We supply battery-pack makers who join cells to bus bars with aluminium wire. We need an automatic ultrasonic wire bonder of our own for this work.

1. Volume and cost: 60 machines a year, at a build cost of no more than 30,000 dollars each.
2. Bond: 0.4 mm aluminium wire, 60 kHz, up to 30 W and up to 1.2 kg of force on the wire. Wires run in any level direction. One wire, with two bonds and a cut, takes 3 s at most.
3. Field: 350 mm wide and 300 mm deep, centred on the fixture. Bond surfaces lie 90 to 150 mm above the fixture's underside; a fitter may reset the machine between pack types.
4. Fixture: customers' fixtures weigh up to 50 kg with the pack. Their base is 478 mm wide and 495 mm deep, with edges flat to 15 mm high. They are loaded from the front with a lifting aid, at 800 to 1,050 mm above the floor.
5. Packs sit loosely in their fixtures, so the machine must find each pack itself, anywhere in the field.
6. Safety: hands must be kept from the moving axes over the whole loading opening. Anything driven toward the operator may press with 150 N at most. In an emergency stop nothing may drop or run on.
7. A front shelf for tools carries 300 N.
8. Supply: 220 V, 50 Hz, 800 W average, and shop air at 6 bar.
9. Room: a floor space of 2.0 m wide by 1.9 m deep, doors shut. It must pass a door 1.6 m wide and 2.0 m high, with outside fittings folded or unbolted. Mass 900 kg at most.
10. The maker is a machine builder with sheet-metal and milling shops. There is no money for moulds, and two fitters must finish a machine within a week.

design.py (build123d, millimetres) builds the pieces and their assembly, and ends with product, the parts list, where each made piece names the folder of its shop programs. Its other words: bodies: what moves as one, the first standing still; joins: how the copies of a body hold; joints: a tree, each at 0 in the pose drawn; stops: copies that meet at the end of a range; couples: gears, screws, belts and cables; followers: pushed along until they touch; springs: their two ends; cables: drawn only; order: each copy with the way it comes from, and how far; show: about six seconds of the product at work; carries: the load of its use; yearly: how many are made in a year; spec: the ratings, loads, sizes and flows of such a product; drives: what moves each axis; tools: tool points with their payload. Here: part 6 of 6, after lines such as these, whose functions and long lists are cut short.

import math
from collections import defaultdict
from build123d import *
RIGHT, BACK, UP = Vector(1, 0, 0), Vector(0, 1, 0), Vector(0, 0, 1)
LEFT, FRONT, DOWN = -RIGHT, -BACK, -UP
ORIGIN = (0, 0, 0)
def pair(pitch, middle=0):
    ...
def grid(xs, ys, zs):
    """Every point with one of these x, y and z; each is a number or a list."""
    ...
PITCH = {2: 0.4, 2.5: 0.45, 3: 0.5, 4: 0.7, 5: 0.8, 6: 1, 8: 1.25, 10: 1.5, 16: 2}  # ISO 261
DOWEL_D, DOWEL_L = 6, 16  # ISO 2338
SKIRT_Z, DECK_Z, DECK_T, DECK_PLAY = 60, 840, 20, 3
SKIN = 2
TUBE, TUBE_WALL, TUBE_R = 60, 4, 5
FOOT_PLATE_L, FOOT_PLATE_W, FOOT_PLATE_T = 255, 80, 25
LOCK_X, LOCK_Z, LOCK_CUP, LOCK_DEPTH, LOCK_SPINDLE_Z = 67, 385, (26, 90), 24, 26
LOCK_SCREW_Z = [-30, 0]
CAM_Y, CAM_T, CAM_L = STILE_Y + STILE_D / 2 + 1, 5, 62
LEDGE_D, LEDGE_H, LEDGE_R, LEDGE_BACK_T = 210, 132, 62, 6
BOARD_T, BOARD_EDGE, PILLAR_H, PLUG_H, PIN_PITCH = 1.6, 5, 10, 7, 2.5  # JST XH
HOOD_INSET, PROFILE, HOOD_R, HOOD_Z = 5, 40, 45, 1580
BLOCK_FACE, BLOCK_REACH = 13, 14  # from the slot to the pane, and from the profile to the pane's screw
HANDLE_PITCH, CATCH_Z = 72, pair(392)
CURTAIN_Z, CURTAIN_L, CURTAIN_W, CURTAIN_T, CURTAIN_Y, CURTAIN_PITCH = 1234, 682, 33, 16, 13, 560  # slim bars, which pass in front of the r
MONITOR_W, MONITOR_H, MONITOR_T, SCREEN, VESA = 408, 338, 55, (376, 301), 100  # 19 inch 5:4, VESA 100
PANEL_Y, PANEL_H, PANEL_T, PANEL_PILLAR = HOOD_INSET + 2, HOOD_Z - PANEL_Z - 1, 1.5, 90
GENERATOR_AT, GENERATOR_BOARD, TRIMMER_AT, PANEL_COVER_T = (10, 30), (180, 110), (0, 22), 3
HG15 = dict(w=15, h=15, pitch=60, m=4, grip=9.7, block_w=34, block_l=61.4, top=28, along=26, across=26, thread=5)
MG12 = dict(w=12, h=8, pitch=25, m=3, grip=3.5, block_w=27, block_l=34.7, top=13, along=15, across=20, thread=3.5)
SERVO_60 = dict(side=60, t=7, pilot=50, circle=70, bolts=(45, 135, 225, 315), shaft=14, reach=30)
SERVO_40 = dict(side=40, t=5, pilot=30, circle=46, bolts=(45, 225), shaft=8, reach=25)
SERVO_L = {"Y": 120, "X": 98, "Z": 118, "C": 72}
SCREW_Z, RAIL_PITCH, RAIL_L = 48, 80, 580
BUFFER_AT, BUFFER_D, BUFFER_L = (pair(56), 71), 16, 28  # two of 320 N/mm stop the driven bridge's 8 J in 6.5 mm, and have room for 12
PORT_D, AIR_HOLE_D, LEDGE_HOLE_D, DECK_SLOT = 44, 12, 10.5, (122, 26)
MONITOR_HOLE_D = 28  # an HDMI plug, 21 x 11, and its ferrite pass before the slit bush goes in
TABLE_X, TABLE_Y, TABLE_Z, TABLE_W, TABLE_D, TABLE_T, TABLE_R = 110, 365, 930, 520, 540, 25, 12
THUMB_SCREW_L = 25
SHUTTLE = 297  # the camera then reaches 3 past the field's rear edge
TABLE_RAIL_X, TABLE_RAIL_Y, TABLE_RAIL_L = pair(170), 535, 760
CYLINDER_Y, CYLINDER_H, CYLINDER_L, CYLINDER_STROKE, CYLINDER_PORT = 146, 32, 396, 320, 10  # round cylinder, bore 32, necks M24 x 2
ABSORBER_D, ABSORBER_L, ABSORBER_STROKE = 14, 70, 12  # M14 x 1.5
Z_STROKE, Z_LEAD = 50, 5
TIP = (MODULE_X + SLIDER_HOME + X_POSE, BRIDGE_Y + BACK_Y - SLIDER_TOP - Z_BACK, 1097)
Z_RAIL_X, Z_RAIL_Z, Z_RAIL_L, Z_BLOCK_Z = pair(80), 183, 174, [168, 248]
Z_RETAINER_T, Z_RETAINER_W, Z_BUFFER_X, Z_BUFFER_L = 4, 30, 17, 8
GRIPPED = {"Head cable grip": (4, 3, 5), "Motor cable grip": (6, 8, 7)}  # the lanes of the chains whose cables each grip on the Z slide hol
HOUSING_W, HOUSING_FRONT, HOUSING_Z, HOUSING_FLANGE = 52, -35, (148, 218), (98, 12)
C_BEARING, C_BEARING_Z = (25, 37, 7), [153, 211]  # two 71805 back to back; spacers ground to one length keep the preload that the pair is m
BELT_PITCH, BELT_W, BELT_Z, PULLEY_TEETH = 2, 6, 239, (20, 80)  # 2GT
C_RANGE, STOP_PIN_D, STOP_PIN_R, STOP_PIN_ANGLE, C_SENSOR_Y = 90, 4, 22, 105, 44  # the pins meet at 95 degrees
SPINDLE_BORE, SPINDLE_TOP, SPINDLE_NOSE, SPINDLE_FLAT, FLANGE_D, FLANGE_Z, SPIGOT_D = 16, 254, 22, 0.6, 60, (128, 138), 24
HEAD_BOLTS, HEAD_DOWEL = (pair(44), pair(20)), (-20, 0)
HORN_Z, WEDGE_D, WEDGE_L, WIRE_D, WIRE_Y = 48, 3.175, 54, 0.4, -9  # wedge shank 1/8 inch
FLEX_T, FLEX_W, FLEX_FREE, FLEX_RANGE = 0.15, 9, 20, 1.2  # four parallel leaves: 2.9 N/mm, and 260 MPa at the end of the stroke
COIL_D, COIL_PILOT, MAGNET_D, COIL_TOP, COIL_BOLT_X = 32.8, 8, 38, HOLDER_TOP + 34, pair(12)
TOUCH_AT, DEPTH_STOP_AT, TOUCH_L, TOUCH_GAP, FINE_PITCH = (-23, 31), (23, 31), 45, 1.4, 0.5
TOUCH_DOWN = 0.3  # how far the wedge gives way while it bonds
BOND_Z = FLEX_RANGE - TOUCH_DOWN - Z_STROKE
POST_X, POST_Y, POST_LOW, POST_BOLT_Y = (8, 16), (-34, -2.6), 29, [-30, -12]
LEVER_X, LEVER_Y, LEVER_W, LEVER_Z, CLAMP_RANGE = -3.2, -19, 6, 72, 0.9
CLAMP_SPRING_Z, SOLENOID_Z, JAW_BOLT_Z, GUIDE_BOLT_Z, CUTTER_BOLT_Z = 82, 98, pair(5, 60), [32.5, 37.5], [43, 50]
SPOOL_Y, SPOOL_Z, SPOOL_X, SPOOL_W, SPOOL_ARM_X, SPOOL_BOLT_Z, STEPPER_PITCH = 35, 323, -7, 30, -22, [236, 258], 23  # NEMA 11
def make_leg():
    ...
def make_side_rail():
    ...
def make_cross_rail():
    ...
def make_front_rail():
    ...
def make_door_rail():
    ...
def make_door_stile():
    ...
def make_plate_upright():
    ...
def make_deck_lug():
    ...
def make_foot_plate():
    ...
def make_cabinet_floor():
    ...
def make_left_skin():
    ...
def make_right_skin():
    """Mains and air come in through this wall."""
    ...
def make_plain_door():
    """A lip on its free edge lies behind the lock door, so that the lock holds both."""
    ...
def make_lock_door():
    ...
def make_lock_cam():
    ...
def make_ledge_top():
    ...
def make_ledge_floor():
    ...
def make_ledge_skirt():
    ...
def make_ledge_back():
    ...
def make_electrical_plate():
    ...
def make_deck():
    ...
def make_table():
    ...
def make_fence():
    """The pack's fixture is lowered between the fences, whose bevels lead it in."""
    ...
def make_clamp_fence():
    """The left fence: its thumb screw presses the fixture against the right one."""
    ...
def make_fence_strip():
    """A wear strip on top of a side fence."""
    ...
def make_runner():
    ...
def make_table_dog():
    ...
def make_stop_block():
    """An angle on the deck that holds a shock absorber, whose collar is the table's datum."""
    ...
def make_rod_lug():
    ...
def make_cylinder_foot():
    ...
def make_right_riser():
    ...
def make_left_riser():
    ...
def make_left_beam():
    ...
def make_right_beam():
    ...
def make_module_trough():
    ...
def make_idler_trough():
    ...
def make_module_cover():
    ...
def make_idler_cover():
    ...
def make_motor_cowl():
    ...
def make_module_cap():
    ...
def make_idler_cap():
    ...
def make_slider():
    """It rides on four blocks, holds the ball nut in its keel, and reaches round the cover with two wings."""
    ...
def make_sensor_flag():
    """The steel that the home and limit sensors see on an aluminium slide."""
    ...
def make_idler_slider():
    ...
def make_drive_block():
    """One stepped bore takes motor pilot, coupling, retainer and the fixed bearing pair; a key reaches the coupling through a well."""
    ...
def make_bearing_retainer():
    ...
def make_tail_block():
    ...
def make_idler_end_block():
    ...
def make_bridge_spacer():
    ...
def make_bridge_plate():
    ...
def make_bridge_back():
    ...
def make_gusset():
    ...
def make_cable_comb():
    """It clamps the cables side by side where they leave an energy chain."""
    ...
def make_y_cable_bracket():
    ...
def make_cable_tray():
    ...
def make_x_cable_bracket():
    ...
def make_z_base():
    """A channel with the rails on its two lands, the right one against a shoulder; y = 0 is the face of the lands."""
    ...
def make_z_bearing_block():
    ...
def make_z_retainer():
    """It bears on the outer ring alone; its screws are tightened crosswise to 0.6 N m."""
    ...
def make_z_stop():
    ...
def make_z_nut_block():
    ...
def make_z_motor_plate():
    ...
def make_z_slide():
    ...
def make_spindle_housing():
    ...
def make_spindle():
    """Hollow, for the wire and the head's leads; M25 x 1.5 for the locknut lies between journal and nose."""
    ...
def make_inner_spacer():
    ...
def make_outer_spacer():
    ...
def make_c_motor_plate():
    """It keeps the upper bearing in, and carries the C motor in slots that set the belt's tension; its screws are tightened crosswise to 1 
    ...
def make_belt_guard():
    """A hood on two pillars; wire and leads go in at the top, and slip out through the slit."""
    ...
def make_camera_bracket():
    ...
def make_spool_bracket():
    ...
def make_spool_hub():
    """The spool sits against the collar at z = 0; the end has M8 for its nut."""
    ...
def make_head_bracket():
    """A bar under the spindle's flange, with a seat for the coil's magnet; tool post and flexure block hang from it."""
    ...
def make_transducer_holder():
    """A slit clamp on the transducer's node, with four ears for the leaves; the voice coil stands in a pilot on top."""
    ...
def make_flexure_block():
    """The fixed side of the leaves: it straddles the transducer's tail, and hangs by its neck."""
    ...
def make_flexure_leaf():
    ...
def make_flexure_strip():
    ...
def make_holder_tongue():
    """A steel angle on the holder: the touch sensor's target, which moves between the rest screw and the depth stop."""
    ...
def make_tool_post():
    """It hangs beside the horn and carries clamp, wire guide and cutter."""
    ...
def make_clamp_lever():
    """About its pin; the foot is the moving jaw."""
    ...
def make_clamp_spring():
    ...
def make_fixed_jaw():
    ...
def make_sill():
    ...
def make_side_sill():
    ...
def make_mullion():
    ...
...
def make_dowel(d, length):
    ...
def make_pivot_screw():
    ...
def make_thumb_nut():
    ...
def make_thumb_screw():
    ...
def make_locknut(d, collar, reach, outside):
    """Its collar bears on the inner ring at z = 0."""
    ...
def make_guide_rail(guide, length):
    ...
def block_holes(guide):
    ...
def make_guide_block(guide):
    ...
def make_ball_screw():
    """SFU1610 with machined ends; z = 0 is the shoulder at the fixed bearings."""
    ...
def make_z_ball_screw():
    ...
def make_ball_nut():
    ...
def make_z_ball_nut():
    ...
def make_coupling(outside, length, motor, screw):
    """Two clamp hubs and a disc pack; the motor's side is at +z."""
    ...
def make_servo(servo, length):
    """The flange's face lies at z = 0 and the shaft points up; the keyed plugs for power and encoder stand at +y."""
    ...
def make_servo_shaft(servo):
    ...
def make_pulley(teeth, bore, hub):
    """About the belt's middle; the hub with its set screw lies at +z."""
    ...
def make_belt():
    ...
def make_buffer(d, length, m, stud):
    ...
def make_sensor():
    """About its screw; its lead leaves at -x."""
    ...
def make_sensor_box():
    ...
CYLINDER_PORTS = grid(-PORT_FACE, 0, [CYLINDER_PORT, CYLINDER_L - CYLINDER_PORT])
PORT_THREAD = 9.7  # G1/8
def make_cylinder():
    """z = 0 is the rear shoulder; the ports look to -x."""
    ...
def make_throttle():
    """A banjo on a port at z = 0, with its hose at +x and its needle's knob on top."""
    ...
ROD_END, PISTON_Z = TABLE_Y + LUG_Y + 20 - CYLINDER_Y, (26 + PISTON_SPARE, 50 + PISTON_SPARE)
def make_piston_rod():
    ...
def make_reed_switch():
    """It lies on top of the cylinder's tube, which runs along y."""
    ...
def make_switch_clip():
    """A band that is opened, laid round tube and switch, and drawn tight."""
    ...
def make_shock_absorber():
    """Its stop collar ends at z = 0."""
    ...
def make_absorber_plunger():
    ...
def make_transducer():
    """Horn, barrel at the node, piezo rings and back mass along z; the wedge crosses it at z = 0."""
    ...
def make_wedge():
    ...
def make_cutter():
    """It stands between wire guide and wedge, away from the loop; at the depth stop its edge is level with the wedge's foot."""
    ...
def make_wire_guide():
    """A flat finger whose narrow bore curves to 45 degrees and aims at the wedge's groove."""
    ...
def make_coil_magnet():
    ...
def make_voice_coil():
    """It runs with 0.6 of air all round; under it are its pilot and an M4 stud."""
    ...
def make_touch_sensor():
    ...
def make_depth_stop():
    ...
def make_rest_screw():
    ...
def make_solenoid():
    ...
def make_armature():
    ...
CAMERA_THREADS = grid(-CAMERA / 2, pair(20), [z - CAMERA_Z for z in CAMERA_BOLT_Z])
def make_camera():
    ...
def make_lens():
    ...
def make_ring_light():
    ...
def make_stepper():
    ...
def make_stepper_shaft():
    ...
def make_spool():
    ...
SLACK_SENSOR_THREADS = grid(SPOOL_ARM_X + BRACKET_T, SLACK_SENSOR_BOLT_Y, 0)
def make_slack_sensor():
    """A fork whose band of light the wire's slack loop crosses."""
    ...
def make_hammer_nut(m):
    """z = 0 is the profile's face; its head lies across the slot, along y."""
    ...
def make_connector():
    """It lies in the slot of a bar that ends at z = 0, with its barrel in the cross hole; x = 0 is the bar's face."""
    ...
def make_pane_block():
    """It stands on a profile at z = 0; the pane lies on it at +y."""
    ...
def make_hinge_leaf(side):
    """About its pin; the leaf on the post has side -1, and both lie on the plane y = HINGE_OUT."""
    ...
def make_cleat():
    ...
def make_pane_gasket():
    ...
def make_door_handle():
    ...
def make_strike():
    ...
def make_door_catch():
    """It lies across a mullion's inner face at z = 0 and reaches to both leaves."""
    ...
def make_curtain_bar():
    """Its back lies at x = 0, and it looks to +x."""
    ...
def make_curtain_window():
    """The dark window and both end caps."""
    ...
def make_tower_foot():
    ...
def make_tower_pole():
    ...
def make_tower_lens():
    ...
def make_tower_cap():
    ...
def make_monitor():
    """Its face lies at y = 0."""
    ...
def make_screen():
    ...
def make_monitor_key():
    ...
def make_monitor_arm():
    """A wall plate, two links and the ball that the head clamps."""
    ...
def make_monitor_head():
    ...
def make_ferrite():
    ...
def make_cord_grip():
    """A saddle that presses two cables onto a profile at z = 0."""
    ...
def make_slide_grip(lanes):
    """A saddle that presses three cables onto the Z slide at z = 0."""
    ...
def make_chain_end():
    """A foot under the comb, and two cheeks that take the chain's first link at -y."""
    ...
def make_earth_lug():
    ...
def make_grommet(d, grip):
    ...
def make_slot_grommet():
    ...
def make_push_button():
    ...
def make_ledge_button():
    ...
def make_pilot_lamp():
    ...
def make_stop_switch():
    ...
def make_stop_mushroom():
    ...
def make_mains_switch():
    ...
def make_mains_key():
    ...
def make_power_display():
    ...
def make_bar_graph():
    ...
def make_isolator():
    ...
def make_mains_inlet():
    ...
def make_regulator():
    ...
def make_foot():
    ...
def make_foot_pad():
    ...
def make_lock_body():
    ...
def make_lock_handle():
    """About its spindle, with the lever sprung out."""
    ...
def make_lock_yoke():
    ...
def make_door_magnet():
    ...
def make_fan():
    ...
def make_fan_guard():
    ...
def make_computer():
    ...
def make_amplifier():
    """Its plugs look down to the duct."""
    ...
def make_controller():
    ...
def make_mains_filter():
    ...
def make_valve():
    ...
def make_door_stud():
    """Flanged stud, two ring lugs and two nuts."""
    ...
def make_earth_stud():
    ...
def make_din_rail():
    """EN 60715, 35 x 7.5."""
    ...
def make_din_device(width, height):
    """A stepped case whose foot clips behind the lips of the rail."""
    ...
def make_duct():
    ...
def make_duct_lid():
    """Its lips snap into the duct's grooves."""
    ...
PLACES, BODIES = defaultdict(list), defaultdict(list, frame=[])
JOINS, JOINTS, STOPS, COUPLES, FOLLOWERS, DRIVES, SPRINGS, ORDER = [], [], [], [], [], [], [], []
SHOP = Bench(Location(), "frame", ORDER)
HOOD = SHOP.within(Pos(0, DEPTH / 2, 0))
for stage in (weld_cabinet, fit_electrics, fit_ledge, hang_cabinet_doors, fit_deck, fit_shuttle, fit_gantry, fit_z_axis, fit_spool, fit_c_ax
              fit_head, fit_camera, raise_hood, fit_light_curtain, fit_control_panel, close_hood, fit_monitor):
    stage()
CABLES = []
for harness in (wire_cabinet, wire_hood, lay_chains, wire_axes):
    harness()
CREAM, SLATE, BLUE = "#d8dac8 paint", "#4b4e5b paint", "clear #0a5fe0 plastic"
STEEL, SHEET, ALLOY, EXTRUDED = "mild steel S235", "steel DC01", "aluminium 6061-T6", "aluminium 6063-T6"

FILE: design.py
MADE = {
    (STEEL, CREAM): "Leg, Side rail, Cross rail, Front rail, Door rail, Door stile, Plate upright, Deck lug, Foot plate",
    (SHEET, CREAM): "Cabinet floor, Left skin, Right skin, Plain door, Lock door, Panel box, Panel face, Panel cover",
    (SHEET, SLATE): "Ledge top, Ledge floor, Ledge skirt",
    (STEEL, SLATE): "Ledge back",
    ("galvanised steel DX51D", "zinc steel"): "Electrical plate",
    (SHEET, "zinc steel"): "Curtain bracket",
    (STEEL, "zinc steel"): "Y cable bracket, X cable bracket, Tower bracket, Sensor flag, Holder tongue, Table dog",
    (STEEL, "blackened steel"): "Cylinder foot",
    ("structural steel S355", "zinc steel"): "Z retainer, Lock cam",
    (STEEL, "#25262c paint"): "Deck",
    (ALLOY, "#25262c anodised aluminium"): "Left riser, Right riser, Table, Fence, Clamp fence, Runner, Rod lug, Stop block",
    (ALLOY, "aluminium"): "Slider, Idler slider, Drive block, Tail block, Idler end block, Bearing retainer, Bridge spacer, Bridge plate, "
                          "Bridge back, Gusset, Z base, Z bearing block, Z stop, Z nut block, Z motor plate, Z slide, Spindle housing, C motor plate, "
                          "Camera bracket, Spool hub, Head bracket, Transducer holder, Flexure block, Tool post, Cable comb",
    (EXTRUDED, "aluminium"): "Left beam, Right beam, Module trough, Idler trough, Module cover, Idler cover, Sill, Side sill, Mullion, Roof rail, Corner post, Monitor post, "
                             "Top rail, Side top rail, Leaf rail, Hinge stile, Handle stile",
    ("aluminium 5052-H32", "aluminium"): "Motor cowl, Spool bracket, Cable tray, Head board cover",
    ("stainless steel 304", "stainless steel"): "Fence strip, Flexure strip",
    ("stainless steel 303", "stainless steel"): "Spindle, Inner spacer, Outer spacer, Clamp lever, Fixed jaw",
    ("stainless spring steel 301", "stainless steel"): "Flexure leaf",
    ("spring steel", "steel"): "Clamp spring",
    ("PA12", "#3c3e46 plastic"): "Module cap, Idler cap, Corner cap, Belt guard",
    ("acrylic", BLUE): "Leaf pane, Front pane, Rear pane, Roof pane, Tower pane",
    ("FR4", "green plastic"): "Generator board, Head board, Interface board",
}


def threads(d, depth, points=(ORIGIN,), way=UP, male=False, pitch=None):
    return [{"male": male, "d": d, "pitch": pitch or PITCH[d], "from": list(Vector(q)), "to": list(Vector(q) + way * depth)} for q in points]


def bought(name, finish, grams, material, listed=None):
    return {"bought": name, "finish": finish, "material": material, "grams": grams, **({"threads": listed} if listed else {})}


def metal(name, grams, listed=None, finish="steel", material="steel"):
    return bought(name, finish, grams, material, listed)


def plastic(name, colour, grams, listed=None, material="ABS"):
    return bought(name, f"{colour} plastic", grams, material, listed)


def panel_thread(d, length):
    return threads(d, length, way=DOWN, male=True, pitch=1)


GUIDE_15, GUIDE_12 = "linear guide HGH15CA, rail and blocks", "linear guide MGN12C, rail and blocks"
SCREW_16, SCREW_12 = "ball screw SFU1610 C5 with nut, ends machined", "ball screw SFU1205 C5 with nut, end machined"
AIR_CYLINDER, STEPPER = "air cylinder 32 x 320, double acting, magnetic piston", "stepper motor NEMA 11, 24 V 0.67 A, with driver"
VOICE_COIL, SOLENOID = "voice coil actuator 38 mm, 24 V, 20 N steady, 30 N peak", "flat-face solenoid 25 mm, 24 V 6 W, with armature"
ABSORBER = "shock absorber M14 x 1.5 with stop collar and return spring, stroke 12, 20 J"
TOWER, DISPLAY_19, ARM = "signal tower 24 V 5 W on folding foot", "monitor 19 inch 230 V 25 W", "monitor wall arm VESA 100"
CURTAIN, E_STOP, ON_OFF = "slim safety light curtain 24 V 3 W, 16 x 33, field 660 mm, resolution 14 mm", "emergency stop button 22 mm, 2 NC", "double push button 22 mm, on and off"
LOCK, HINGE, FOOT = "swing handle lock with key, quarter turn", "profile hinge 54 x 58", "levelling foot M16, 82 mm, with pad"
SERVOS = {"Y": ("400 W 1.27 N m", 1230, 70), "X": ("200 W 0.64 N m", 830, 70), "Z": ("100 W 0.32 N m with brake", 660, 20), "C": ("50 W 0.16 N m", 320, 20)}
BEARINGS = {7001: (12, 28, 8), 708: (8, 22, 7), 71805: C_BEARING, 6000: (10, 26, 8)}
SCREW_STANDARDS = {"Cap": "ISO4762", "Button": "ISO7380", "Countersunk": "ISO10642", "Set": "ISO4026"}
NUT_STANDARDS = {"Nut": "ISO4032", "Insert": "ISO10511", "Clinch": "CLINCH"}

PIECES = {piece: {"folder": piece.lower().replace(" ", "_"), "material": material, "finish": finish} for (material, finish), names in MADE.items() for piece in names.split(", ")}
PIECES["Flexure leaf"]["flexible"] = True
PIECES["Foot plate"]["threads"] = threads(16, FOOT_PLATE_T)
PIECES["Spindle"]["threads"] = threads(25, BELT_Z - 3 - HOUSING_Z[1], [(0, 0, HOUSING_Z[1] - 2)], male=True, pitch=1.5) + threads(4, 10, grid(*HEAD_BOLTS, FLANGE_Z[0]))
for piece in PLACES:
    kind, *_, size = piece.split() * 2
    if kind in SCREW_STANDARDS and " screw M" in piece:
        PIECES[piece] = {"bought": f"{SCREW_STANDARDS[kind]} {size}", "finish": "stainless steel" if kind == "Button" else "blackened steel"}
    elif kind in NUT_STANDARDS:
        PIECES[piece] = {"bought": f"{NUT_STANDARDS[kind]} {size}"}
for axis, (rating, case, rotor) in SERVOS.items():
    name = f"AC servo motor 220 V {rating}, 17 bit encoder"
    PIECES |= {f"{axis} servo": metal(name, case, finish="black paint", material="aluminium"), f"{axis} servo shaft": metal(name, rotor)}
for size, (bore, outside, width) in BEARINGS.items():
    for part, grams in zip(("inner", "outer"), (3, 9) if size == 708 else (7, 14)):
        PIECES[f"Bearing {size} {part}"] = {"bought": "BEARING 6000"} if size == 6000 else metal(f"angular contact ball bearing {size}, {bore} x {outside} x {width}, matched for light preload", grams)
for d in (8, 12, 16, 22):
    PIECES[f"Panel nut M{d}"] = metal(f"panel nut M{d} x 1", 3, threads(d, 3, pitch=1), "zinc steel")
PIECES |= {
    "Dowel 3x16": {"bought": "ISO2338 3x16"},
    "Dowel 6x16": {"bought": "ISO2338 6x16"},
    "Stop pin": metal("hardened dowel pin 4 x 16 to ISO 8734", 1.6),
    "Door washer": plastic("nylon washer 5.3 x 12 x 1.6", "white", 0.2, material="PA6"),
    "Pivot screw": metal("shoulder screw 5 x 4, M4", 3, threads(4, 6, way=DOWN, male=True)),
    "Board pillar": metal("hex pillar M3 x 10, male and female", 2, threads(3, 5, way=DOWN, male=True) + threads(3, 7, [(0, 0, PILLAR_H)], DOWN), "brass", "brass"),
    "Panel pillar": metal("hex pillar M4 x 90, female", 10, threads(4, 15) + threads(4, 15, [(0, 0, PANEL_PILLAR)], DOWN), "aluminium", "aluminium"),
    "Neck nut": metal("cylinder neck nut M24 x 2", 27, threads(24, 8, pitch=2), "zinc steel"),
    "Locknut M8": metal("bearing locknut M8 x 1 with collar", 12, threads(8, 20, pitch=1)),
    "Locknut M12": metal("bearing locknut M12 x 1 with collar", 20, threads(12, 14, pitch=1)),
    "Locknut M25": metal("bearing locknut M25 x 1.5 with collar", 40, threads(25, 14, pitch=1.5)),
    "Module rail": metal(GUIDE_15, 840),
    "Table rail": metal(GUIDE_15, 1100),
    "Guide block 15": metal(GUIDE_15, 180, threads(4, HG15["thread"], block_holes(HG15), DOWN)),
    "Z rail": metal(GUIDE_12, 113),
    "Guide block 12": metal(GUIDE_12, 34, threads(3, MG12["thread"], block_holes(MG12), DOWN)),
    "Ball screw": metal(SCREW_16, 900, threads(12, 17, [(0, 0, -32)], male=True, pitch=1)),
    "Ball nut": metal(SCREW_16, 250),
    "Z ball screw": metal(SCREW_12, 110, threads(8, 23, [(0, 0, 13)], male=True, pitch=1)),
    "Z ball nut": metal(SCREW_12, 140),
    "Coupling": metal("disc coupling 32 x 40 with clamp hubs, 14 to 10", 80, finish="aluminium", material="aluminium"),
    "Z coupling": metal("disc coupling 20 x 26 with clamp hubs, 8 to 6", 20, finish="aluminium", material="aluminium"),
    "Spindle pulley": metal("timing pulley 2GT 80 teeth, bore 22", 48, threads(3, 6, [(0, -17, 9)], BACK), "aluminium", "aluminium"),
    "Motor pulley": metal("timing pulley 2GT 20 teeth, bore 8", 6, threads(3, 4, [(0, -8, 9)], BACK), "aluminium", "aluminium"),
    "Belt": bought("timing belt 232-2GT-6", "black rubber", 2, "rubber"),
    "Buffer": bought("polyurethane rubber buffer 16 x 28, 90 Shore A, with M4 stud", "black rubber", 8, "rubber", threads(4, 9, way=DOWN, male=True)),
    "Z buffer": bought("rubber buffer 8 x 8 with M3 stud", "black rubber", 1, "rubber", threads(3, 7, way=DOWN, male=True)),
    "Sensor": plastic("inductive proximity sensor 24 V, 12 x 27, top sensing", "black", 10),
    "C sensor": plastic("inductive proximity sensor 24 V, 12 x 27, front sensing", "black", 10),
    "Sensor box": plastic("sensor junction box, three ways", "black", 15),
    "Cylinder": metal(AIR_CYLINDER, 520, threads(24, 16, way=DOWN, male=True, pitch=2) + threads(24, 22, [(0, 0, CYLINDER_L)], male=True, pitch=2)
                      + threads(PORT_THREAD, 8, CYLINDER_PORTS, RIGHT, pitch=0.907), "aluminium", "aluminium"),
    "Throttle": metal("dual speed controller G1/8 for 6 mm hose, meter-in and meter-out", 20, threads(PORT_THREAD, 6, way=DOWN, male=True, pitch=0.907), "chrome", "brass"),
    "Piston rod": metal(AIR_CYLINDER, 390, threads(10, 42, [(0, 0, ROD_END)], DOWN, True), "chrome"),
    "Reed switch": plastic("cylinder reed switch 24 V", "black", 2),
    "Switch clip": metal("band clip 8 x 0.3 for a switch on a round cylinder, bore 32", 2.5, finish="stainless steel", material="stainless spring steel 301") | {"flexible": True},
    "Shock absorber": metal(ABSORBER, 55, threads(ABSORBER_D, ABSORBER_L, male=True, pitch=1.5), "blackened steel"),
    "Absorber plunger": metal(ABSORBER, 9, finish="chrome"),
    "Absorber nut": metal("thin nut M14 x 1.5", 6, threads(ABSORBER_D, 5, pitch=1.5), "blackened steel"),
    "Transducer": metal("ultrasonic transducer 60 kHz 30 W", 65, threads(2.5, 3.4, [(0, 0, -5)]), "stainless steel", "titanium"),
    "Wedge": metal("V-groove bonding wedge 1/8 inch", 6, material="tungsten carbide"),
    "Cutter": metal("wire cutter blade", 4, material="tungsten carbide"),
    "Wire guide": plastic("wire guide for 0.4 mm wire", "#c8641e", 1, threads(2, 4.6, grid(POST_X[0], WIRE_Y, GUIDE_BOLT_Z), LEFT), "PEEK"),
    "Coil magnet": metal(VOICE_COIL, 175, threads(3, 7, grid(COIL_BOLT_X, 0, 0))),
    "Voice coil": metal(VOICE_COIL, 40, threads(4, 10, [(0, 0, -2)], DOWN, True), "copper", "copper"),
    "Touch sensor": metal("inductive gap sensor M5 x 0.5, 24 V, 0 to 10 V over 1.5 mm on steel", 5, threads(5, TOUCH_L, male=True, pitch=FINE_PITCH), "stainless steel"),
    "Depth stop": metal("stop screw M5 x 0.5, 45 long, with hardened end", 6, threads(5, TOUCH_L, male=True, pitch=FINE_PITCH)),
    "Fine nut": metal("thin nut M5 x 0.5", 0.5, threads(5, 2.5, pitch=FINE_PITCH), "stainless steel"),
    "Rest screw": metal("shoulder screw 4 x 35, M3", 5, threads(3, 6, way=DOWN, male=True)),
    "Solenoid": metal(SOLENOID, 32, threads(3, 6), "zinc steel"),
    "Armature": metal(SOLENOID, 8, threads(3, 10, way=DOWN, male=True), "zinc steel"),
    "Camera": metal("GigE camera 29 x 29, C-mount, 3 W", 70, threads(3, 5, CAMERA_THREADS, RIGHT) + threads(25.4, 8, way=DOWN, pitch=0.794), "black paint", "aluminium"),
    "Lens": metal("telecentric lens 1x, C-mount, 110 mm working distance", 50, threads(25.4, 4, male=True, pitch=0.794), "black paint", "aluminium"),
    "Ring light": metal("LED ring light 50 mm, 24 V 2 W", 40, threads(3, 6, [(0, -15, 16)], BACK), "black paint", "aluminium"),
    "Stepper": metal(STEPPER, 110, threads(2.5, 4, grid(pair(STEPPER_PITCH), pair(STEPPER_PITCH), 0), DOWN), "black paint"),
    "Stepper shaft": metal(STEPPER, 6),
    "Spool": bought("spool of aluminium bonding wire 0.4 mm", "aluminium", 70, "PC"),
    "Thumb nut": metal("knurled thumb nut M8 to DIN 467", 32, threads(8, 8), "zinc steel"),
    "Thumb screw": metal("knurled thumb screw M8 x 25 to DIN 653", 42, threads(8, THUMB_SCREW_L, way=DOWN, male=True), "blackened steel"),
    "Slack sensor": plastic("fork light barrier 24 V for fine wire", "black", 15, threads(3, 7, SLACK_SENSOR_THREADS, RIGHT)),
    "Hammer nut": metal("hammer nut M5 for slot 8", 3, threads(5, 5.5, [(0, 0, -1.5)], DOWN), "zinc steel"),
    "Connector": metal("slot 8 clamp connector", 10, finish="zinc steel", material="zinc"),
    "Connector screw": metal("connector screw M5 x 30 with 8 mm head", 6, threads(5, 30, way=DOWN, male=True), "zinc steel"),
    "Pane block": metal("panel mounting block for slot 8", 25, threads(5, 7.5, [(0, BLOCK_FACE, BLOCK_REACH)], FRONT), "zinc steel", "aluminium"),
    "Hinge post leaf": metal(HINGE, 45, finish="aluminium", material="zinc"),
    "Hinge door leaf": metal(HINGE, 42, finish="aluminium", material="zinc"),
    "Cleat": metal("corner cleat 24 x 11 for crimping", 50, finish="aluminium", material="aluminium"),
    "Door handle": plastic("bow handle 72 mm with M5 inserts", "black", 20, threads(5, 12, grid(0, 0, pair(HANDLE_PITCH)), FRONT), "PA6-GF30"),
    "Strike": metal("strike disc 14 with M4 stud", 3, threads(4, 6, way=DOWN, male=True), "zinc steel"),
    "Door catch": bought("double magnetic catch with door switches 24 V", "aluminium", 60, "ABS"),
    "Curtain bar": metal(CURTAIN, 400, threads(4, 9, grid(0, 0, pair(CURTAIN_PITCH)), RIGHT), "#e8c010 paint", "aluminium"),
    "Curtain window": plastic(CURTAIN, "black", 60),
    "Tower foot": plastic(TOWER, "white", 50),
    "Tower pole": plastic(TOWER, "white", 170),
    "Green lens": plastic(TOWER, "#38d01c", 45),
    "Amber lens": plastic(TOWER, "#f4ac10", 45),
    "Red lens": plastic(TOWER, "#e01828", 45),
    "Tower cap": plastic(TOWER, "white", 15),
    "Monitor": plastic(DISPLAY_19, "black", 2400, threads(4, 10, grid(pair(VESA), MONITOR_T, pair(VESA)), FRONT)),
    "Screen": plastic(DISPLAY_19, "#a9cfe0", 900),
    "Monitor key": plastic(DISPLAY_19, "light grey", 0.2),
    "Monitor arm": metal(ARM, 600, finish="black paint", material="aluminium"),
    "Monitor head": metal(ARM, 350, finish="black paint"),
    "Ferrite": plastic("ferrite sleeve moulded on the video cable", "black", 35, material="ferrite"),
    "Deck grommet": bought("rubber cable bush 44 x 20", "black rubber", 11, "rubber"),
    "Slot grommet": bought("rubber edge bush for a slot 122 x 26 x 20", "black rubber", 16, "rubber"),
    "Panel grommet": bought("rubber cable bush 44 x 3", "black rubber", 3, "rubber"),
    "Hose grommet": bought("rubber grommet 12 x 2", "black rubber", 1, "rubber"),
    "Ledge grommet": bought("rubber cable bush 10.5 x 66", "black rubber", 4, "rubber"),
    "Post grommet": bought("slit rubber cable bush 28 x 40", "black rubber", 9, "rubber"),
    "Cord grip": plastic("cord grip, saddle for two cables", "black", 5, material="PA6"),
    "Head cable grip": plastic("cord grip, saddle for cables of 6, 4 and 3 mm", "black", 4, material="PA6"),
    "Motor cable grip": plastic("cord grip, saddle for cables of 5, 5 and 6 mm", "black", 4, material="PA6"),
    "Y chain end": plastic("end bracket, sold in pairs with its energy chain 25 x 103, R150, 16 links of 46 with dividers", "black", 50, material="PA6-GF30"),
    "X chain end": plastic("end bracket, sold in pairs with its energy chain 25 x 103, R55, 9 links of 46 with dividers", "black", 50, material="PA6-GF30"),
    "Pane gasket": bought("EPDM glazing strip, U with a hollow back, for 5 mm sheet in an 8 mm groove", "black rubber", 100, "EPDM rubber"),
    "Earth lug": metal("earth lug for slot 8, toothed to cut through the anodising", 4, finish="zinc steel"),
    "Door stud": metal("earth weld stud M4 with ring lugs and nuts", 5, finish="zinc steel"),
    "Earth stud": metal("earth stud M4 with toothed flange, ring lugs and nuts", 6, threads(4, 6, way=DOWN, male=True), "brass", "brass"),
    "Push button": metal("lit push button 16 mm, 24 V", 14, panel_thread(16, 16), "chrome"),
    "Ledge button": plastic("push button 12 mm, 24 V", "#e83020", 6, panel_thread(12, 24)),
    "Pilot lamp": plastic("LED pilot lamp 8 mm, 24 V", "black", 2, panel_thread(8, 16)),
    "Stop switch": plastic(E_STOP, "#e0cc20", 35, panel_thread(22, 45)),
    "Stop mushroom": plastic(E_STOP, "#c81828", 12),
    "Mains switch": plastic(ON_OFF, "light grey", 40, panel_thread(22, 45)),
    "On key": plastic(ON_OFF, "#109060", 2),
    "Off key": plastic(ON_OFF, "#b02038", 2),
    "Power display": plastic("LED panel meter, four digits, 24 V, snap-in", "#30343a", 20),
    "Bar graph": plastic("LED bar graph meter 24 V, snap-in", "#30343a", 14),
    "Isolator": plastic("rotary isolator switch 230 V 16 A, two poles", "#c81828", 70, panel_thread(22, 50), "PC V0"),
    "Mains inlet": plastic("mains inlet IEC C14 230 V with 10 A fuse", "black", 20, material="PA6 V0"),
    "Regulator": metal("air filter regulator G1/4 with gauge and key lock", 300, finish="grey paint", material="aluminium"),
    "Foot": metal(FOOT, 700, threads(16, 71, [(0, 0, 44)], male=True), "chrome"),
    "Foot pad": plastic(FOOT, "#d8841c", 50, material="PA6"),
    "Lock body": metal(LOCK, 160, threads(4, 9, grid(0, LOCK_DEPTH, LOCK_SCREW_Z), FRONT), "chrome", "zinc"),
    "Lock handle": metal(LOCK, 80, threads(5, 11.8, [(0, CAM_Y + CAM_T - 0.2, 0)], FRONT), "chrome", "zinc"),
    "Lock yoke": metal("clamping yoke for swing handle lock", 50, finish="zinc steel"),
    "Door magnet": plastic("magnetic door catch", "white", 20),
    "Fan": plastic("fan 120 x 25, 24 V 3 W", "black", 150, material="PBT-GF30"),
    "Fan guard": metal("wire fan guard 120", 35, finish="chrome"),
    "Computer": metal("industrial computer 230 V 150 W", 8000, finish="dark grey paint"),
    "Servo amplifier": plastic("servo amplifier 230 V, 2.8 A steady, 8.5 A peak", "dark grey", 900, material="PC V0"),
    "Motion controller": metal("programmable motion controller, four axes, 24 V 10 W", 1100, finish="grey paint"),
    "Mains filter": metal("mains filter 230 V 10 A", 250, finish="zinc steel"),
    "Valve": metal("solenoid valve 5/3, closed centre, with silencers, two coils 24 V 3 W", 220, finish="aluminium", material="aluminium"),
    "DIN rail": metal("DIN rail 35 x 7.5 x 700", 240, finish="zinc steel"),
    "Duct": plastic("slotted wiring duct 80 x 80 x 900", "grey", 400, material="PVC"),
    "Duct lid": plastic("lid for wiring duct 80 x 900", "grey", 170, material="PVC"),
    "Breaker": plastic("leakage circuit breaker 230 V 10 A 30 mA", "white", 220, material="PC V0"),
    "Terminal block": plastic("terminal block for live, neutral and earth, 230 V 24 A", "grey", 260, material="PA6 V0"),
    "Contactor": plastic("contactor 230 V 18 A, coil 24 V", "light grey", 380, material="PA6 V0"),
    "Safety relay": plastic("safety relay 24 V, two channels, with contacts that open at once and after 0.5 s", "#e8c010", 260, material="PC V0"),
    "Power supply": metal("power supply 230 V to 24 V 6.5 A", 750, finish="aluminium", material="aluminium"),
}


def copies(piece, shape):
    return [place * shape for place in PLACES[piece]]


if __name__ == "__main__":
    assembly = Compound(children=[
        *copies("Foot plate", make_foot_plate()),  # Foot plate
        *copies("Leg", make_leg()),  # Leg
        *copies("Side rail", make_side_rail()),  # Side rail
        *copies("Cross rail", make_cross_rail()),  # Cross rail
        *copies("Cabinet floor", make_cabinet_floor()),  # Cabinet floor
        *copies("Plate upright", make_plate_upright()),  # Plate upright
        *copies("Clinch nut M4", make_clinch_nut(4)),  # Clinch nut M4
        *copies("Door rail", make_door_rail()),  # Door rail
        *copies("Front rail", make_front_rail()),  # Front rail
        *copies("Door stile", make_door_stile()),  # Door stile
        *copies("Deck lug", make_deck_lug()),  # Deck lug
        *copies("Left skin", make_left_skin()),  # Left skin
        *copies("Right skin", make_right_skin()),  # Right skin
        *copies("Clinch nut M3", make_clinch_nut(3)),  # Clinch nut M3
        *copies("Foot", make_foot()),  # Foot
        *copies("Foot pad", make_foot_pad()),  # Foot pad
        *copies("Nut M16", make_nut(16)),  # Nut M16
        *copies("Electrical plate", make_electrical_plate()),  # Electrical plate
        *copies("Duct", make_duct()),  # Duct
        *copies("DIN rail", make_din_rail()),  # DIN rail
        *copies("Button screw M4x6", make_button_screw(4, 6)),  # Button screw M4x6
        *copies("Earth stud", make_earth_stud()),  # Earth stud
        *copies("Breaker", make_din_device(36, 76)),  # Breaker
        *copies("Terminal block", make_din_device(120, 72)),  # Terminal block
        *copies("Contactor", make_din_device(45, 90)),  # Contactor
        *copies("Safety relay", make_din_device(56, 114)),  # Safety relay
        *copies("Power supply", make_din_device(80, 114)),  # Power supply
        *copies("Servo amplifier", make_amplifier()),  # Servo amplifier
        *copies("Button screw M4x8", make_button_screw(4, 8)),  # Button screw M4x8
        *copies("Motion controller", make_controller()),  # Motion controller
        *copies("Mains filter", make_mains_filter()),  # Mains filter
        *copies("Valve", make_valve()),  # Valve
        *copies("Board pillar", make_board_pillar()),  # Board pillar
        *copies("Interface board", make_interface_board()),  # Interface board
        *copies("Button screw M3x6", make_button_screw(3, 6)),  # Button screw M3x6
        *copies("Duct lid", make_duct_lid()),  # Duct lid
        *copies("Button screw M5x10", make_button_screw(5, 10)),  # Button screw M5x10
        *copies("Computer", make_computer()),  # Computer
        *copies("Fan", make_fan()),  # Fan
        *copies("Fan guard", make_fan_guard()),  # Fan guard
        *copies("Button screw M4x35", make_button_screw(4, 35)),  # Button screw M4x35
        *copies("Insert nut M4", make_insert_nut(4)),  # Insert nut M4
        *copies("Mains inlet", make_mains_inlet()),  # Mains inlet
        *copies("Button screw M3x8", make_button_screw(3, 8)),  # Button screw M3x8
        *copies("Regulator", make_regulator()),  # Regulator
        *copies("Hose grommet", make_grommet(AIR_HOLE_D, SKIN)),  # Hose grommet
        *copies("Isolator", make_isolator()),  # Isolator
        *copies("Panel nut M22", make_panel_nut(22)),  # Panel nut M22
        *copies("Ledge skirt", make_ledge_skirt()),  # Ledge skirt
        *copies("Ledge top", make_ledge_top()),  # Ledge top
        *copies("Ledge floor", make_ledge_floor()),  # Ledge floor
        *copies("Ledge back", make_ledge_back()),  # Ledge back
        *copies("Ledge button", make_ledge_button()),  # Ledge button
        *copies("Panel nut M12", make_panel_nut(12)),  # Panel nut M12
        *copies("Cap screw M6x10", make_cap_screw(6, 10)),  # Cap screw M6x10
        *copies("Ledge grommet", make_grommet(LEDGE_HOLE_D, TUBE + LEDGE_BACK_T)),  # Ledge grommet
        *copies("Door magnet", make_door_magnet()),  # Door magnet
        *copies("Door washer", make_door_washer()),  # Door washer
        *copies("Plain door", make_plain_door()),  # Plain door
        *copies("Door stud", make_door_stud()),  # Door stud
        *copies("Pivot screw", make_pivot_screw()),  # Pivot screw
        *copies("Lock door", make_lock_door()),  # Lock door
        *copies("Lock body", make_lock_body()),  # Lock body
        *copies("Lock handle", make_lock_handle()),  # Lock handle
        *copies("Lock yoke", make_lock_yoke()),  # Lock yoke
        *copies("Lock cam", make_lock_cam()),  # Lock cam
        *copies("Deck", make_deck()),  # Deck
        *copies("Countersunk screw M8x30", make_countersunk_screw(8, 30)),  # Countersunk screw M8x30
        *copies("Deck grommet", make_grommet(PORT_D, DECK_T)),  # Deck grommet
        *copies("Slot grommet", make_slot_grommet()),  # Slot grommet
        *copies("Dowel 6x16", make_dowel(DOWEL_D, DOWEL_L)),  # Dowel 6x16
        *copies("Left riser", make_left_riser()),  # Left riser
        *copies("Cap screw M8x70", make_cap_screw(8, 70)),  # Cap screw M8x70
        *copies("Left beam", make_left_beam()),  # Left beam
        *copies("Cap screw M8x25", make_cap_screw(8, 25)),  # Cap screw M8x25
        *copies("Right riser", make_right_riser()),  # Right riser
        *copies("Right beam", make_right_beam()),  # Right beam
        *copies("Y chain end", make_chain_end()),  # Y chain end
        *copies("Cable comb", make_cable_comb()),  # Cable comb
        *copies("Cap screw M4x25", make_cap_screw(4, 25)),  # Cap screw M4x25
        *copies("Table rail", make_guide_rail(HG15, TABLE_RAIL_L)),  # Table rail
        *copies("Cap screw M4x20", make_cap_screw(4, 20)),  # Cap screw M4x20
        *copies("Guide block 15", make_guide_block(HG15)),  # Guide block 15
        *copies("Cylinder", make_cylinder()),  # Cylinder
        *copies("Piston rod", make_piston_rod()),  # Piston rod
        *copies("Cylinder foot", make_cylinder_foot()),  # Cylinder foot
        *copies("Neck nut", make_neck_nut()),  # Neck nut
        *copies("Nut M10", make_nut(10)),  # Nut M10
        *copies("Rod lug", make_rod_lug()),  # Rod lug
        *copies("Reed switch", make_reed_switch()),  # Reed switch
        *copies("Switch clip", make_switch_clip()),  # Switch clip
        *copies("Cap screw M6x12", make_cap_screw(6, 12)),  # Cap screw M6x12
        *copies("Throttle", make_throttle()),  # Throttle
        *copies("Runner", make_runner()),  # Runner
        *copies("Stop block", make_stop_block()),  # Stop block
        *copies("Cap screw M6x25", make_cap_screw(6, 25)),  # Cap screw M6x25
        *copies("Shock absorber", make_shock_absorber()),  # Shock absorber
        *copies("Absorber plunger", make_absorber_plunger()),  # Absorber plunger
        *copies("Absorber nut", make_absorber_nut()),  # Absorber nut
        *copies("Table dog", make_table_dog()),  # Table dog
        *copies("Cap screw M6x40", make_cap_screw(6, 40)),  # Cap screw M6x40
        *copies("Table", make_table()),  # Table
        *copies("Cap screw M5x30", make_cap_screw(5, 30)),  # Cap screw M5x30
        *copies("Fence", make_fence()),  # Fence
        *copies("Button screw M6x30", make_button_screw(6, 30)),  # Button screw M6x30
        *copies("Clamp fence", make_clamp_fence()),  # Clamp fence
        *copies("Thumb screw", make_thumb_screw()),  # Thumb screw
        *copies("Fence strip", make_fence_strip()),  # Fence strip
        *copies("Module trough", make_module_trough()),  # Module trough
        *copies("Module rail", make_guide_rail(HG15, RAIL_L)),  # Module rail
        *copies("Sensor", make_sensor()),  # Sensor
        *copies("Cap screw M3x10", make_cap_screw(3, 10)),  # Cap screw M3x10
        *copies("Drive block", make_drive_block()),  # Drive block
        *copies("Bearing 7001 outer", make_outer_ring(*BEARINGS[7001])),  # Bearing 7001 outer
        *copies("Bearing 7001 inner", make_inner_ring(*BEARINGS[7001])),  # Bearing 7001 inner
        *copies("Bearing retainer", make_bearing_retainer()),  # Bearing retainer
        *copies("Cap screw M3x25", make_cap_screw(3, 25)),  # Cap screw M3x25
        *copies("Buffer", make_buffer(BUFFER_D, BUFFER_L, 4, 9)),  # Buffer
        *copies("Ball screw", make_ball_screw()),  # Ball screw
        *copies("Ball nut", make_ball_nut()),  # Ball nut
        *copies("Slider", make_slider()),  # Slider
        *copies("Cap screw M5x20", make_cap_screw(5, 20)),  # Cap screw M5x20
        *copies("Sensor flag", make_sensor_flag()),  # Sensor flag
        *copies("Countersunk screw M3x10", make_countersunk_screw(3, 10)),  # Countersunk screw M3x10
        *copies("Locknut M12", make_locknut(12, 16.5, 7, 22)),  # Locknut M12
        *copies("Coupling", make_coupling(32, 40, 14, 10)),  # Coupling
        *copies("Bearing 6000 outer", make_outer_ring(*BEARINGS[6000])),  # Bearing 6000 outer
        *copies("Bearing 6000 inner", make_inner_ring(*BEARINGS[6000])),  # Bearing 6000 inner
        *copies("Tail block", make_tail_block()),  # Tail block
        *copies("Cap screw M5x16", make_cap_screw(5, 16)),  # Cap screw M5x16
        *copies("Y servo", make_servo(SERVO_60, SERVO_L["Y"])),  # Y servo
        *copies("Y servo shaft", make_servo_shaft(SERVO_60)),  # Y servo shaft
        *copies("Cap screw M4x16", make_cap_screw(4, 16)),  # Cap screw M4x16
        *copies("Sensor box", make_sensor_box()),  # Sensor box
        *copies("Module cover", make_module_cover()),  # Module cover
        *copies("Motor cowl", make_motor_cowl()),  # Motor cowl
        *copies("Button screw M4x10", make_button_screw(4, 10)),  # Button screw M4x10
        *copies("Module cap", make_module_cap()),  # Module cap
        *copies("Idler trough", make_idler_trough()),  # Idler trough
        *copies("Idler slider", make_idler_slider()),  # Idler slider
        *copies("Cap screw M4x12", make_cap_screw(4, 12)),  # Cap screw M4x12
        *copies("Idler end block", make_idler_end_block()),  # Idler end block
        *copies("Idler cover", make_idler_cover()),  # Idler cover
        *copies("Idler cap", make_idler_cap()),  # Idler cap
        *copies("Cap screw M6x30", make_cap_screw(6, 30)),  # Cap screw M6x30
        *copies("Bridge spacer", make_bridge_spacer()),  # Bridge spacer
        *copies("Bridge plate", make_bridge_plate()),  # Bridge plate
        *copies("Cap screw M6x20", make_cap_screw(6, 20)),  # Cap screw M6x20
        *copies("Bridge back", make_bridge_back()),  # Bridge back
        *copies("Gusset", make_gusset()),  # Gusset
        *copies("X servo", make_servo(SERVO_60, SERVO_L["X"])),  # X servo
        *copies("X servo shaft", make_servo_shaft(SERVO_60)),  # X servo shaft
        *copies("Y cable bracket", make_y_cable_bracket()),  # Y cable bracket
        *copies("Cable tray", make_cable_tray()),  # Cable tray
        *copies("X chain end", make_chain_end()),  # X chain end
        *copies("Z base", make_z_base()),  # Z base
        *copies("X cable bracket", make_x_cable_bracket()),  # X cable bracket
        *copies("Z rail", make_guide_rail(MG12, Z_RAIL_L)),  # Z rail
        *copies("Guide block 12", make_guide_block(MG12)),  # Guide block 12
        *copies("Z stop", make_z_stop()),  # Z stop
        *copies("Cap screw M5x25", make_cap_screw(5, 25)),  # Cap screw M5x25
        *copies("Z buffer", make_buffer(8, Z_BUFFER_L, 3, 7)),  # Z buffer
        *copies("Z bearing block", make_z_bearing_block()),  # Z bearing block
        *copies("Bearing 708 outer", make_outer_ring(*BEARINGS[708])),  # Bearing 708 outer
        *copies("Bearing 708 inner", make_inner_ring(*BEARINGS[708])),  # Bearing 708 inner
        *copies("Z retainer", make_z_retainer()),  # Z retainer
        *copies("Z ball screw", make_z_ball_screw()),  # Z ball screw
        *copies("Z ball nut", make_z_ball_nut()),  # Z ball nut
        *copies("Z nut block", make_z_nut_block()),  # Z nut block
        *copies("Locknut M8", make_locknut(8, 12, 13, 17)),  # Locknut M8
        *copies("Z coupling", make_coupling(20, 26, 8, 6)),  # Z coupling
        *copies("Z motor plate", make_z_motor_plate()),  # Z motor plate
        *copies("Z servo", make_servo(SERVO_40, SERVO_L["Z"])),  # Z servo
        *copies("Z servo shaft", make_servo_shaft(SERVO_40)),  # Z servo shaft
        *copies("Z slide", make_z_slide()),  # Z slide
        *copies("Head cable grip", make_slide_grip(GRIPPED["Head cable grip"])),  # Head cable grip
        *copies("Cap screw M3x16", make_cap_screw(3, 16)),  # Cap screw M3x16
        *copies("Motor cable grip", make_slide_grip(GRIPPED["Motor cable grip"])),  # Motor cable grip
        *copies("Spool bracket", make_spool_bracket()),  # Spool bracket
        *copies("Slack sensor", make_slack_sensor()),  # Slack sensor
        *copies("Cap screw M3x8", make_cap_screw(3, 8)),  # Cap screw M3x8
        *copies("Stepper", make_stepper()),  # Stepper
        *copies("Stepper shaft", make_stepper_shaft()),  # Stepper shaft
        *copies("Cap screw M2.5x6", make_cap_screw(2.5, 6)),  # Cap screw M2.5x6
        *copies("Spool hub", make_spool_hub()),  # Spool hub
        *copies("Set screw M3x8", make_set_screw(3, 8)),  # Set screw M3x8
        *copies("Spool", make_spool()),  # Spool
        *copies("Thumb nut", make_thumb_nut()),  # Thumb nut
        *copies("Spindle housing", make_spindle_housing()),  # Spindle housing
        *copies("Stop pin", make_dowel(STOP_PIN_D, 16)),  # Stop pin
        *copies("C sensor", make_sensor()),  # C sensor
        *copies("Bearing 71805 outer", make_outer_ring(*BEARINGS[71805])),  # Bearing 71805 outer
        *copies("Bearing 71805 inner", make_inner_ring(*BEARINGS[71805])),  # Bearing 71805 inner
        *copies("Outer spacer", make_outer_spacer()),  # Outer spacer
        *copies("Inner spacer", make_inner_spacer()),  # Inner spacer
        *copies("C motor plate", make_c_motor_plate()),  # C motor plate
        *copies("Spindle", make_spindle()),  # Spindle
        *copies("Dowel 3x16", make_dowel(3, 16)),  # Dowel 3x16
        *copies("Locknut M25", make_locknut(25, 28.5, 7, 38)),  # Locknut M25
        *copies("C servo", make_servo(SERVO_40, SERVO_L["C"])),  # C servo
        *copies("C servo shaft", make_servo_shaft(SERVO_40)),  # C servo shaft
        *copies("Spindle pulley", make_pulley(PULLEY_TEETH[1], SPINDLE_NOSE, 34)),  # Spindle pulley
        *copies("Set screw M3x6", make_set_screw(3, 6)),  # Set screw M3x6
        *copies("Motor pulley", make_pulley(PULLEY_TEETH[0], SERVO_40["shaft"], 16)),  # Motor pulley
        *copies("Set screw M3x4", make_set_screw(3, 4)),  # Set screw M3x4
        *copies("Belt", make_belt()),  # Belt
        *copies("Belt guard", make_belt_guard()),  # Belt guard

        *copies("Cap screw M3x40", make_cap_screw(3, 40)),  # Cap screw M3x40
        *copies("Head board", make_head_board()),  # Head board
        *copies("Head board cover", make_head_board_cover()),  # Head board cover
        *copies("Head bracket", make_head_bracket()),  # Head bracket
        *copies("Touch sensor", make_touch_sensor()),  # Touch sensor
        *copies("Depth stop", make_depth_stop()),  # Depth stop
        *copies("Fine nut", make_fine_nut()),  # Fine nut
        *copies("Transducer holder", make_transducer_holder()),  # Transducer holder
        *copies("Transducer", make_transducer()),  # Transducer
        *copies("Cap screw M3x20", make_cap_screw(3, 20)),  # Cap screw M3x20
        *copies("Wedge", make_wedge()),  # Wedge
        *copies("Set screw M2.5x3", make_set_screw(2.5, 3)),  # Set screw M2.5x3
        *copies("Holder tongue", make_holder_tongue()),  # Holder tongue
        *copies("Flexure block", make_flexure_block()),  # Flexure block
        *copies("Flexure leaf", make_flexure_leaf()),  # Flexure leaf
        *copies("Flexure strip", make_flexure_strip()),  # Flexure strip
        *copies("Cap screw M2.5x8", make_cap_screw(2.5, 8)),  # Cap screw M2.5x8
        *copies("Coil magnet", make_coil_magnet()),  # Coil magnet
        *copies("Voice coil", make_voice_coil()),  # Voice coil
        *copies("Cap screw M3x12", make_cap_screw(3, 12)),  # Cap screw M3x12
        *copies("Rest screw", make_rest_screw()),  # Rest screw
        *copies("Tool post", make_tool_post()),  # Tool post
        *copies("Fixed jaw", make_fixed_jaw()),  # Fixed jaw
        *copies("Wire guide", make_wire_guide()),  # Wire guide
        *copies("Cap screw M2x10", make_cap_screw(2, 10)),  # Cap screw M2x10
        *copies("Cap screw M2x12", make_cap_screw(2, 12)),  # Cap screw M2x12
        *copies("Cutter", make_cutter()),  # Cutter
        *copies("Cap screw M2x5", make_cap_screw(2, 5)),  # Cap screw M2x5
        *copies("Solenoid", make_solenoid()),  # Solenoid
        *copies("Clamp spring", make_clamp_spring()),  # Clamp spring
        *copies("Clamp lever", make_clamp_lever()),  # Clamp lever
        *copies("Armature", make_armature()),  # Armature
        *copies("Nut M3", make_nut(3)),  # Nut M3
        *copies("Camera bracket", make_camera_bracket()),  # Camera bracket
        *copies("Camera", make_camera()),  # Camera
        *copies("Lens", make_lens()),  # Lens
        *copies("Ring light", make_ring_light()),  # Ring light
        *copies("Monitor post", make_monitor_post()),  # Monitor post
        *copies("Corner post", make_corner_post()),  # Corner post
        *copies("Post grommet", make_grommet(MONITOR_HOLE_D, PROFILE)),  # Post grommet
        *copies("Hammer nut", make_hammer_nut(5)),  # Hammer nut
        *copies("Sill", make_sill()),  # Sill
        *copies("Connector", make_connector()),  # Connector
        *copies("Connector screw", make_cap_screw(5, 30, head=8)),  # Connector screw
        *copies("Cap screw M6x35", make_cap_screw(6, 35)),  # Cap screw M6x35
        *copies("Top rail", make_top_rail()),  # Top rail
        *copies("Mullion", make_mullion()),  # Mullion
        *copies("Side sill", make_side_sill()),  # Side sill
        *copies("Side top rail", make_side_top_rail()),  # Side top rail
        *copies("Corner cap", make_corner_cap()),  # Corner cap
        *copies("Set screw M4x8", make_set_screw(4, 8)),  # Set screw M4x8
        *copies("Cord grip", make_cord_grip()),  # Cord grip
        *copies("Earth lug", make_earth_lug()),  # Earth lug
        *copies("Roof rail", make_roof_rail()),  # Roof rail
        *copies("Curtain bar", make_curtain_bar()),  # Curtain bar
        *copies("Curtain window", make_curtain_window()),  # Curtain window
        *copies("Curtain bracket", make_curtain_bracket()),  # Curtain bracket
        *copies("Panel box", make_panel_box()),  # Panel box
        *copies("Panel face", make_panel_face()),  # Panel face
        *copies("Power display", make_power_display()),  # Power display
        *copies("Bar graph", make_bar_graph()),  # Bar graph
        *copies("Pilot lamp", make_pilot_lamp()),  # Pilot lamp
        *copies("Panel nut M8", make_panel_nut(8)),  # Panel nut M8
        *copies("Push button", make_push_button()),  # Push button
        *copies("Panel nut M16", make_panel_nut(16)),  # Panel nut M16
        *copies("Stop switch", make_stop_switch()),  # Stop switch
        *copies("Stop mushroom", make_stop_mushroom()),  # Stop mushroom
        *copies("Mains switch", make_mains_switch()),  # Mains switch
        *copies("On key", make_mains_key()),  # On key
        *copies("Off key", make_mains_key()),  # Off key
        *copies("Panel pillar", make_panel_pillar()),  # Panel pillar
        *copies("Panel cover", make_panel_cover()),  # Panel cover
        *copies("Panel grommet", make_grommet(PORT_D, PANEL_COVER_T)),  # Panel grommet
        *copies("Generator board", make_generator_board()),  # Generator board
        *copies("Pane block", make_pane_block()),  # Pane block
        *copies("Front pane", make_front_pane()),  # Front pane
        *copies("Tower bracket", make_tower_bracket()),  # Tower bracket
        *copies("Button screw M5x12", make_button_screw(5, 12)),  # Button screw M5x12
        *copies("Tower pane", make_tower_pane()),  # Tower pane
        *copies("Roof pane", make_roof_pane()),  # Roof pane
        *copies("Tower foot", make_tower_foot()),  # Tower foot
        *copies("Tower pole", make_tower_pole()),  # Tower pole
        *copies("Green lens", make_tower_lens()),  # Green lens
        *copies("Amber lens", make_tower_lens()),  # Amber lens
        *copies("Red lens", make_tower_lens()),  # Red lens
        *copies("Tower cap", make_tower_cap()),  # Tower cap
        *copies("Button screw M4x16", make_button_screw(4, 16)),  # Button screw M4x16
        *copies("Door catch", make_door_catch()),  # Door catch
        *copies("Leaf rail", make_leaf_rail()),  # Leaf rail
        *copies("Cleat", make_cleat()),  # Cleat
        *copies("Hinge stile", make_hinge_stile()),  # Hinge stile
        *copies("Handle stile", make_handle_stile()),  # Handle stile
        *copies("Leaf pane", make_leaf_pane()),  # Leaf pane
        *copies("Pane gasket", make_pane_gasket()),  # Pane gasket
        *copies("Door handle", make_door_handle()),  # Door handle
        *copies("Button screw M5x16", make_button_screw(5, 16)),  # Button screw M5x16
        *copies("Strike", make_strike()),  # Strike
        *copies("Hinge post leaf", make_hinge_leaf(-1)),  # Hinge post leaf
        *copies("Hinge door leaf", make_hinge_leaf(1)),  # Hinge door leaf
        *copies("Rear pane", make_rear_pane()),  # Rear pane
        *copies("Monitor arm", make_monitor_arm()),  # Monitor arm
        *copies("Monitor head", make_monitor_head()),  # Monitor head
        *copies("Monitor", make_monitor()),  # Monitor
        *copies("Screen", make_screen()),  # Screen
        *copies("Monitor key", make_monitor_key()),  # Monitor key
        *copies("Ferrite", make_ferrite()),  # Ferrite
    ])

product = {
    "name": "Ultrasonic wedge bonder for battery packs",
    "yearly": 60,
    "pieces": PIECES,
    "bodies": BODIES,
    "joins": JOINS,
    "joints": JOINTS,
    "stops": STOPS,
    "couples": COUPLES,
    "followers": FOLLOWERS,
    "springs": SPRINGS,
    "drives": DRIVES,
    "tools": [{"on": "Wedge-1", "at": TIP, "payload_kg": 1.2}, {"on": "Table-1", "at": (TABLE_X, TABLE_Y, TABLE_Z), "payload_kg": 50}],
    # Rails
    #   220 V AC, 10 A: fused inlet, isolator, leakage breaker, filter, terminal block; from there to computer, monitor, the 24 V supply,
    #     and the control input of each amplifier, which keeps its encoder counting through a stop.
    #   220 V AC for the drives, 3.4 A steady and 10 A peak: terminal block, two contactors in series, four amplifiers.
    #   24 V DC, 6.5 A (5.7 A used): supply to safety relay, controller, fans, and the interface, head and generator boards, each with its own fuse.
    #   24 V SAFE, 4 A of these: from the safety relay's contacts to the interface board, by a third core of the supply cable to the generator's bridge,
    #     and by the controller's terminals into the cables of head board and stepper.
    #   Earth: inlet to the stud on the electrical plate, and on to terminal block, frame, deck, cabinet doors, monitor post and control panel;
    #     each servo by a core of its motor cable.
    #   Air, set to 2 bar: regulator, 5/3 valve with closed centre, two 6 mm hoses, and on each port of the cylinder a throttle for the air
    #     that goes in and for that which comes out, so that an empty cylinder starts gently too. The hoses stand among the cables
    # Drives (each amplifier gives 2.8 A steady and 8.5 A peak, and takes its command by a blue cable from the controller)
    #   Y servo 400 W: amplifier 1, set to give at most 0.22 N m toward the operator; motor and encoder cables through the deck into the Y module.
    #   X servo 200 W: amplifier 2; motor and encoder cables through the Y chain.
    #   Z servo 100 W: amplifier 3; both chains. Its brake (0.3 A) is switched by the interface board, through two cores of the motor cable.
    #   C servo 50 W: amplifier 4; both chains and the Z arch.
    #   Spool stepper 0.67 A with its own driver: step, direction and SAFE from the controller; both chains and the Z arch.
    #   Voice coil 1 A peak and clamp solenoid 0.25 A, both on SAFE, and ring light: head board; thin leads twist in the spindle's bore.
    #   Transducer 30 W: generator board; coaxial cable through both chains, the Z arch and the spindle's bore.
    #   Shuttle valve and the three tower lamps: interface board.
    # Inputs
    #   Home and limit sensors of Y and X: a box in each module, one cable to the controller. Z sensors: one cable through both chains.
    #   C home sensor, touch-down sensor and slack sensor: head board. Camera: one cable to the computer.
    #   Start button on the ledge and the shuttle's two reed switches: interface board. Z goes down only while the rear one is closed.
    #   Panel keys, lamps and meters: generator board, and its command cable to the controller.
    #   Stop button, on and off keys, light curtain and hood door switches: safety relay. It drops the SAFE rail at once: ultrasound,
    #   voice coil and stepper are dead, Z brake and wire clamp close, and the valve shuts the air in on both sides of the piston, which holds the table.
    #   The controller then stops the servos, and 0.5 s after the SAFE rail the relay drops both contactors.
    "cables": CABLES,
    "order": ORDER,
    "carries": [{"on": ["Table-1"], "newtons": 500}, {"on": ["Ledge top-1"], "newtons": 300}],
    "show": [
        {"move": {"shuttle": SHUTTLE}, "seconds": 1.5},
        {"move": {"y": -380, "x": 320, "c": 60, "spool": 45}, "seconds": 1},
        {"move": {"z": BOND_Z, "force": TOUCH_DOWN}, "seconds": 0.5},  # first bond
        {"move": {"z": -35, "force": 0, "clamp": CLAMP_RANGE, "spool": 90}, "seconds": 0.3},
        {"move": {"x": 346, "y": -395, "spool": 140}, "seconds": 0.3},
        {"move": {"z": BOND_Z, "force": TOUCH_DOWN}, "seconds": 0.4},  # second bond
        {"move": {"z": -Z_STROKE, "force": FLEX_RANGE}, "seconds": 0.2},  # the cutter notches the wire behind it
        {"move": {"z": -46, "force": 0, "x": 348, "y": -396}, "seconds": 0.2},  # the next tail is drawn under the wedge
        {"move": {"clamp": 0}, "seconds": 0.1},
        {"move": {"z": 0}, "seconds": 0.4},  # the wire tears at the notch
        {"move": {"x": 120, "y": -250, "c": -C_RANGE}, "seconds": 0.7},
        {"move": {"z": BOND_Z, "force": TOUCH_DOWN}, "seconds": 0.4},
        {"move": {"z": 0, "force": 0}, "seconds": 0.4},
        {"move": {"x": 0, "y": 0, "c": 0, "shuttle": 0}, "seconds": 1.5},
    ],
    "spec": {"grams": 800000, "volts": 220, "watts": 800},
}
